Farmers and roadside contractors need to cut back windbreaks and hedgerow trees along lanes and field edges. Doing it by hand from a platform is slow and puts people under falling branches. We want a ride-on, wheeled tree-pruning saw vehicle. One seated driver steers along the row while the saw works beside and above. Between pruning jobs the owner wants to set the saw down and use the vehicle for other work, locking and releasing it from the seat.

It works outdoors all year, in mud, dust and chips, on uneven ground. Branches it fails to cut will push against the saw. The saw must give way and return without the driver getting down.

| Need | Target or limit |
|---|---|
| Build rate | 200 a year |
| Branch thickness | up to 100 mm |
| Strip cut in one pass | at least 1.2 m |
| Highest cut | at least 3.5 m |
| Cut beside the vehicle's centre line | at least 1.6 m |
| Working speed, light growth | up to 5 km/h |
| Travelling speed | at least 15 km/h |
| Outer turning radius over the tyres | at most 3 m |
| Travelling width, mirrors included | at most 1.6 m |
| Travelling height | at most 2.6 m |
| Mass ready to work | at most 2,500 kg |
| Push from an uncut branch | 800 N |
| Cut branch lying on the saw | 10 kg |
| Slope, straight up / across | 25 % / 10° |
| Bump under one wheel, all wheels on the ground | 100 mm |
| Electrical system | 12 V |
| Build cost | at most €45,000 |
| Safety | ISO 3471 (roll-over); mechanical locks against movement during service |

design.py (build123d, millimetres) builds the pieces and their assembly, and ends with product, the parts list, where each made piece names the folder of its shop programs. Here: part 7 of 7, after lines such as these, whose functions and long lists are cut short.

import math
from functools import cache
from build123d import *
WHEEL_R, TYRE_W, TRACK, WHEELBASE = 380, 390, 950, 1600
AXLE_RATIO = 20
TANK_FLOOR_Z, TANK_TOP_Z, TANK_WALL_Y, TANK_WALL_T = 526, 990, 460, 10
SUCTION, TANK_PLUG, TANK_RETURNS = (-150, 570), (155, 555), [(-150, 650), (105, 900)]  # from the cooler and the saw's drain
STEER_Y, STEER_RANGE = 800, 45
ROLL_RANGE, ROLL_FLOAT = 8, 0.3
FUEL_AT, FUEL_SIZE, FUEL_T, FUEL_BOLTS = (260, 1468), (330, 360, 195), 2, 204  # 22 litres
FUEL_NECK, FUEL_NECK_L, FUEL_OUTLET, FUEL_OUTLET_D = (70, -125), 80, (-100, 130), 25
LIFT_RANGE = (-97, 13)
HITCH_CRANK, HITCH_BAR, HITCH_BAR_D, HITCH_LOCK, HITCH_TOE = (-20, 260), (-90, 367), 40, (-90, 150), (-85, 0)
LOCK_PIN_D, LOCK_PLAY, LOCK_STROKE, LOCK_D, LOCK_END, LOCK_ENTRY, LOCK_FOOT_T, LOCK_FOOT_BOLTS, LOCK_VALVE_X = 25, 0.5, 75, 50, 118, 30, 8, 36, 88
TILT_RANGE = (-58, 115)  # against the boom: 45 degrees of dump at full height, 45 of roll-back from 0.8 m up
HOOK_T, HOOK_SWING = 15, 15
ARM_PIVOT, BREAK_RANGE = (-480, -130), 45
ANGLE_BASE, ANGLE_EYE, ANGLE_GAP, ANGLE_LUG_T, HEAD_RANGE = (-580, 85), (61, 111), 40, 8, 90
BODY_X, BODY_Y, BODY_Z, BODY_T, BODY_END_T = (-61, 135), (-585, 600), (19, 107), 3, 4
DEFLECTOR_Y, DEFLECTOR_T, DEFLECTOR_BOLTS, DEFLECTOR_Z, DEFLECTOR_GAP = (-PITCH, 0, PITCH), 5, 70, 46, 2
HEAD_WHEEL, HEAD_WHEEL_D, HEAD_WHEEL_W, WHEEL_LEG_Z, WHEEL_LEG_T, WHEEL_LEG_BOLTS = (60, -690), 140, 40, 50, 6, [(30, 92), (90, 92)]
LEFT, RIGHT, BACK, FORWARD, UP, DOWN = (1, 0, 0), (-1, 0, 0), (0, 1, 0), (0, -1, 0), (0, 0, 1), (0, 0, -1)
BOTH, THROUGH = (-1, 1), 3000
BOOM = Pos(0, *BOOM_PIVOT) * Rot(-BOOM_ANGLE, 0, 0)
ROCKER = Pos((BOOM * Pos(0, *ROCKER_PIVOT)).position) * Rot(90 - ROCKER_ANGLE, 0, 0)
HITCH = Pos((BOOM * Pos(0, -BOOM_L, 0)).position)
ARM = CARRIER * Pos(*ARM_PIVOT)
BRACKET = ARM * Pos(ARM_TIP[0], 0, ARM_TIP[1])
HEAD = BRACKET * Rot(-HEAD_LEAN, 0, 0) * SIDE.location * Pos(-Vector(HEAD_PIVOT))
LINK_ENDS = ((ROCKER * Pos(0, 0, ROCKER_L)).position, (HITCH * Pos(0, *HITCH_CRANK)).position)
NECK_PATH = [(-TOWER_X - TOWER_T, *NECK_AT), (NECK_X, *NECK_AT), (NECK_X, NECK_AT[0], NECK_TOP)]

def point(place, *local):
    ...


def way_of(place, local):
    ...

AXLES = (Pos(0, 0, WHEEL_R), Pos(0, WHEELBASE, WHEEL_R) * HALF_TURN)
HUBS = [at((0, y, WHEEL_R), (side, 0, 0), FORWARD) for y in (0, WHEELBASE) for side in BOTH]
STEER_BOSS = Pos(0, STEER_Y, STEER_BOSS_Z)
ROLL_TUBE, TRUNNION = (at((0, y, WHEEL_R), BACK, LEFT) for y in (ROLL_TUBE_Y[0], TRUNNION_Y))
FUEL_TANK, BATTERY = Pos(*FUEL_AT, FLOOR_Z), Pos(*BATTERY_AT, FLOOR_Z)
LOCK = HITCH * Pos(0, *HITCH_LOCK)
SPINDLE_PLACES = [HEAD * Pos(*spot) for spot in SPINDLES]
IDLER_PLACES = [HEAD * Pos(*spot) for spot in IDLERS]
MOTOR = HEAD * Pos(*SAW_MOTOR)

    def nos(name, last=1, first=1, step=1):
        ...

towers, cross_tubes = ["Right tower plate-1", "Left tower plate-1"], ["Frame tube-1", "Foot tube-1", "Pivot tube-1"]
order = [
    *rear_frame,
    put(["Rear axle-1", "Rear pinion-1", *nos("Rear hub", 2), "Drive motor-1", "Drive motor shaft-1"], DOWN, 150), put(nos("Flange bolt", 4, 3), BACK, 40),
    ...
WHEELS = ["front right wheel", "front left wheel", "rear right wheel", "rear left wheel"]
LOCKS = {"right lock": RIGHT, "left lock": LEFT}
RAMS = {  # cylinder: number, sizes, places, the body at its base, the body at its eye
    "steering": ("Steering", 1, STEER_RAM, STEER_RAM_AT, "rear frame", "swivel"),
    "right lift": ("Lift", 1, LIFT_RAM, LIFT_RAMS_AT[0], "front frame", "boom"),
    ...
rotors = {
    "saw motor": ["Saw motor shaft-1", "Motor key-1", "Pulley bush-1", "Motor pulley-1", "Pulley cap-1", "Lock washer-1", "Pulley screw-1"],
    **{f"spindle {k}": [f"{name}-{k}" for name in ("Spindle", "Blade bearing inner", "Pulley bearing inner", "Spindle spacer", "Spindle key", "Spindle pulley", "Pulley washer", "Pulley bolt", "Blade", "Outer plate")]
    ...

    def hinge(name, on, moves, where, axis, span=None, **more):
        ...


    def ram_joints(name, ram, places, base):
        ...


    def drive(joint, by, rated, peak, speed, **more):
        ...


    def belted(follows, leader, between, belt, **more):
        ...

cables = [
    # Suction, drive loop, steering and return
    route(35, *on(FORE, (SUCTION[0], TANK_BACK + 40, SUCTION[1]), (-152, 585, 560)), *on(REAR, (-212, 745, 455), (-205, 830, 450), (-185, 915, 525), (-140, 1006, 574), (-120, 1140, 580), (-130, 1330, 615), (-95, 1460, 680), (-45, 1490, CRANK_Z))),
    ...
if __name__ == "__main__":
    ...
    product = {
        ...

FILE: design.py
        "joints": [
            hinge("steering", "rear frame", "swivel", STEER_BOSS.position, UP, (-STEER_RANGE, STEER_RANGE)),
            hinge("oscillation", "swivel", "front frame", ROLL_TUBE.position, BACK, (-ROLL_RANGE, ROLL_RANGE), holds_by="load"),  # the ground moves it: 130 under one wheel
            *[hinge(name, f"{name.split()[0]} frame", name, point(hub, 0, 0, TRACK / 2), LEFT) for name, hub in zip(WHEELS, HUBS)],
            *[hinge(f"{end} shaft", f"{end} frame", f"{end} shaft", place.position, BACK) for end, place in zip(("front", "rear"), AXLES)],
            hinge("lift", "front frame", "boom", BOOM.position, RIGHT, LIFT_RANGE),
            hinge("tilt", "boom", "hitch", HITCH.position, RIGHT, TILT_RANGE, after={"lift": -45}),
            hinge("rocker", "boom", "rocker", ROCKER.position, LEFT),
            hinge("link", "rocker", "link", LINK_ENDS[0], LEFT),
            *[{"name": name, "type": "slide", "on": "hitch", "moves": name, "at": list(LOCK.position), "axis": list(way), "range": [-LOCK_STROKE, 0]} for name, way in LOCKS.items()],
            hinge("hook", "hitch", "carrier", point(HITCH, 0, *HITCH_BAR), RIGHT, (0, HOOK_SWING), holds_by="load", after=dict.fromkeys(LOCKS, -LOCK_STROKE)),  # unlocked, the carrier hangs square on bar and pegs
            # A branch swings the arm back, and the accumulator brings it out again. For the road it is unpinned from the cylinder,
            # folded a quarter turn forward by hand, and pinned again inside the tyres' width
            hinge("break-back", "carrier", "arm", ARM.position, DOWN, (0, BREAK_RANGE), holds_by="load"),
            hinge("head angle", "arm", "head", BRACKET.position, FORWARD, (0, HEAD_RANGE)),
            *[hinge(name, "head", name, place.position, LEFT) for name, place in zip(rotors, [MOTOR, *SPINDLE_PLACES, *IDLER_PLACES, HEAD * Pos(*HEAD_WHEEL)])],
            *[joint for name, (_, _, ram, places, base, _) in RAMS.items() for joint in ram_joints(name, ram, places, base)],
        ],
        "stops": [
            *[{"joint": "tilt", "at": end, "between": ["Link bar-1", stop]} for end, stop in zip(TILT_RANGE, nos("Link stop", 2))],
            *[{"joint": "steering", "at": side * STEER_RANGE, "between": ["Steering rod-1", "Steering barrel-1"]} for side in BOTH],
            *[{"joint": "oscillation", "at": side * ROLL_RANGE, "between": [tower, "Swivel plate-1"]} for side, tower in zip(BOTH, towers)],
            {"joint": "hook", "at": 0, "between": ["Back plate-1", "Hitch ear-1"]},
        ],
        "loops": [
            {"between": ["link", "hitch"], "at": list(LINK_ENDS[1]), "axis": list(LEFT)},
            *[{"between": [f"{name} rod", worked], "at": list(places[1].position), "axis": list(way_of(places[1], LEFT))} for name, (_, _, _, places, _, worked) in RAMS.items()],
        ],
        "couples": [
            {"follows": "front shaft", "drive": "front left wheel", "ratio": AXLE_RATIO, "between": ["Front pinion-1", "Front hub-2"], "unit": True},
            *[{"follows": wheel, "drive": "rear shaft", "ratio": 1 / AXLE_RATIO, "between": [hub, "Rear pinion-1"], "unit": True} for wheel, hub in zip(WHEELS[2:], nos("Rear hub", 2))],
            belted("spindle 2", "saw motor", ["Spindle pulley-2", "Motor pulley-1"], "Motor belt-1"),
            belted("spindle 3", "saw motor", ["Spindle pulley-3", "Motor pulley-1"], "Motor belt-1"),
            belted("idler 2", "saw motor", ["Idler roller-2", "Motor pulley-1"], "Motor belt-1", crossed=True),
            belted("spindle 1", "spindle 2", ["Spindle pulley-1", "Spindle pulley-2"], "Blade belt-1"),
            belted("idler 1", "spindle 2", ["Idler roller-1", "Spindle pulley-2"], "Blade belt-1", crossed=True),
            belted("spindle 4", "spindle 3", ["Spindle pulley-4", "Spindle pulley-3"], "Blade belt-2"),
            belted("idler 3", "spindle 3", ["Idler roller-3", "Spindle pulley-3"], "Blade belt-2", crossed=True),
        ],
        "drives": [
            # A cylinder's torque changes with its lever: rated is the least over the range and peak the most
            drive("rear shaft", ["Drive motor-1", "Drive motor shaft-1"], 140, 230, 16000, brake=True),  # 19 km/h with the motor swung back
            drive("steering", ["Steering barrel-1", "Steering rod-1"], 3500, 9000, 30),
            drive("lift", ["Lift barrel-1", "Lift rod-1"], 13000, 33000, 20),
            drive("tilt", ["Tilt barrel-1", "Tilt rod-1"], 2500, 16500, 45),
            drive("head angle", ["Angle barrel-1", "Angle rod-1"], 530, 1750, 45),
            *[drive(name, ["Lock barrel-1", f"Lock pin-{k}"], 9000, 20000, 75) for k, name in enumerate(LOCKS, 1)],
            drive("saw motor", ["Saw motor-1", "Saw motor shaft-1"], 30, 32, 12720),  # 4,030 rpm at the blades
        ],
        "tools": [{"on": "Saw body-1", "at": list(HEAD.position), "payload_kg": 10}],
        "rolls": {"along": list(FORWARD), "wheels": [[name, f"Tyre-{k}"] for k, name in enumerate(WHEELS, 1)], "driven_by": "rear left wheel"},
        "carries": [{"on": ["Seat-1"], "newtons": 1200}],
        "cables": cables,
        "order": order,
        "show": [
            {"move": {"saw motor": 1800, "rear shaft": 3600}, "seconds": 1.4, "steady": True},
            {"move": {"saw motor": 2700, "rear shaft": 4800, "break-back": 30}, "seconds": 0.7, "steady": True},
            {"move": {"saw motor": 3600, "break-back": 0}, "seconds": 0.7, "steady": True},
            {"move": {"saw motor": 6300, "lift": -45, "tilt": 45, "head angle": 90}, "seconds": 2.2},
            {"move": {"saw motor": 7920, "rear shaft": 7200, "steering": 25}, "seconds": 1.3},
        ],
        "spec": {
            "grams": 2000000,
            "volts": 12,
            "loads": [{"on": "Saw body-1", "newtons": 800, "way": list(BACK), "at": list(point(HEAD, BODY_X[0], 0, DEFLECTOR_Z))}],  # a branch that swings the arm back
            "flows": [
                {"of": "oil", "bar": 0, "in": list(Vector(NECK_PATH[-1]) - Vector(0, 0, 30)), "out": [SUCTION[0], TANK_WALL_Y - 10, SUCTION[1]], "bore": 20},
                {"of": "diesel", "bar": 0, "in": list(point(FUEL_TANK, *FUEL_NECK, FUEL_SIZE[2] + FUEL_NECK_L - 30)), "out": list(point(FUEL_TANK, *FUEL_OUTLET, FUEL_SIZE[2] + 15)), "bore": 5},
            ],
        },
    }
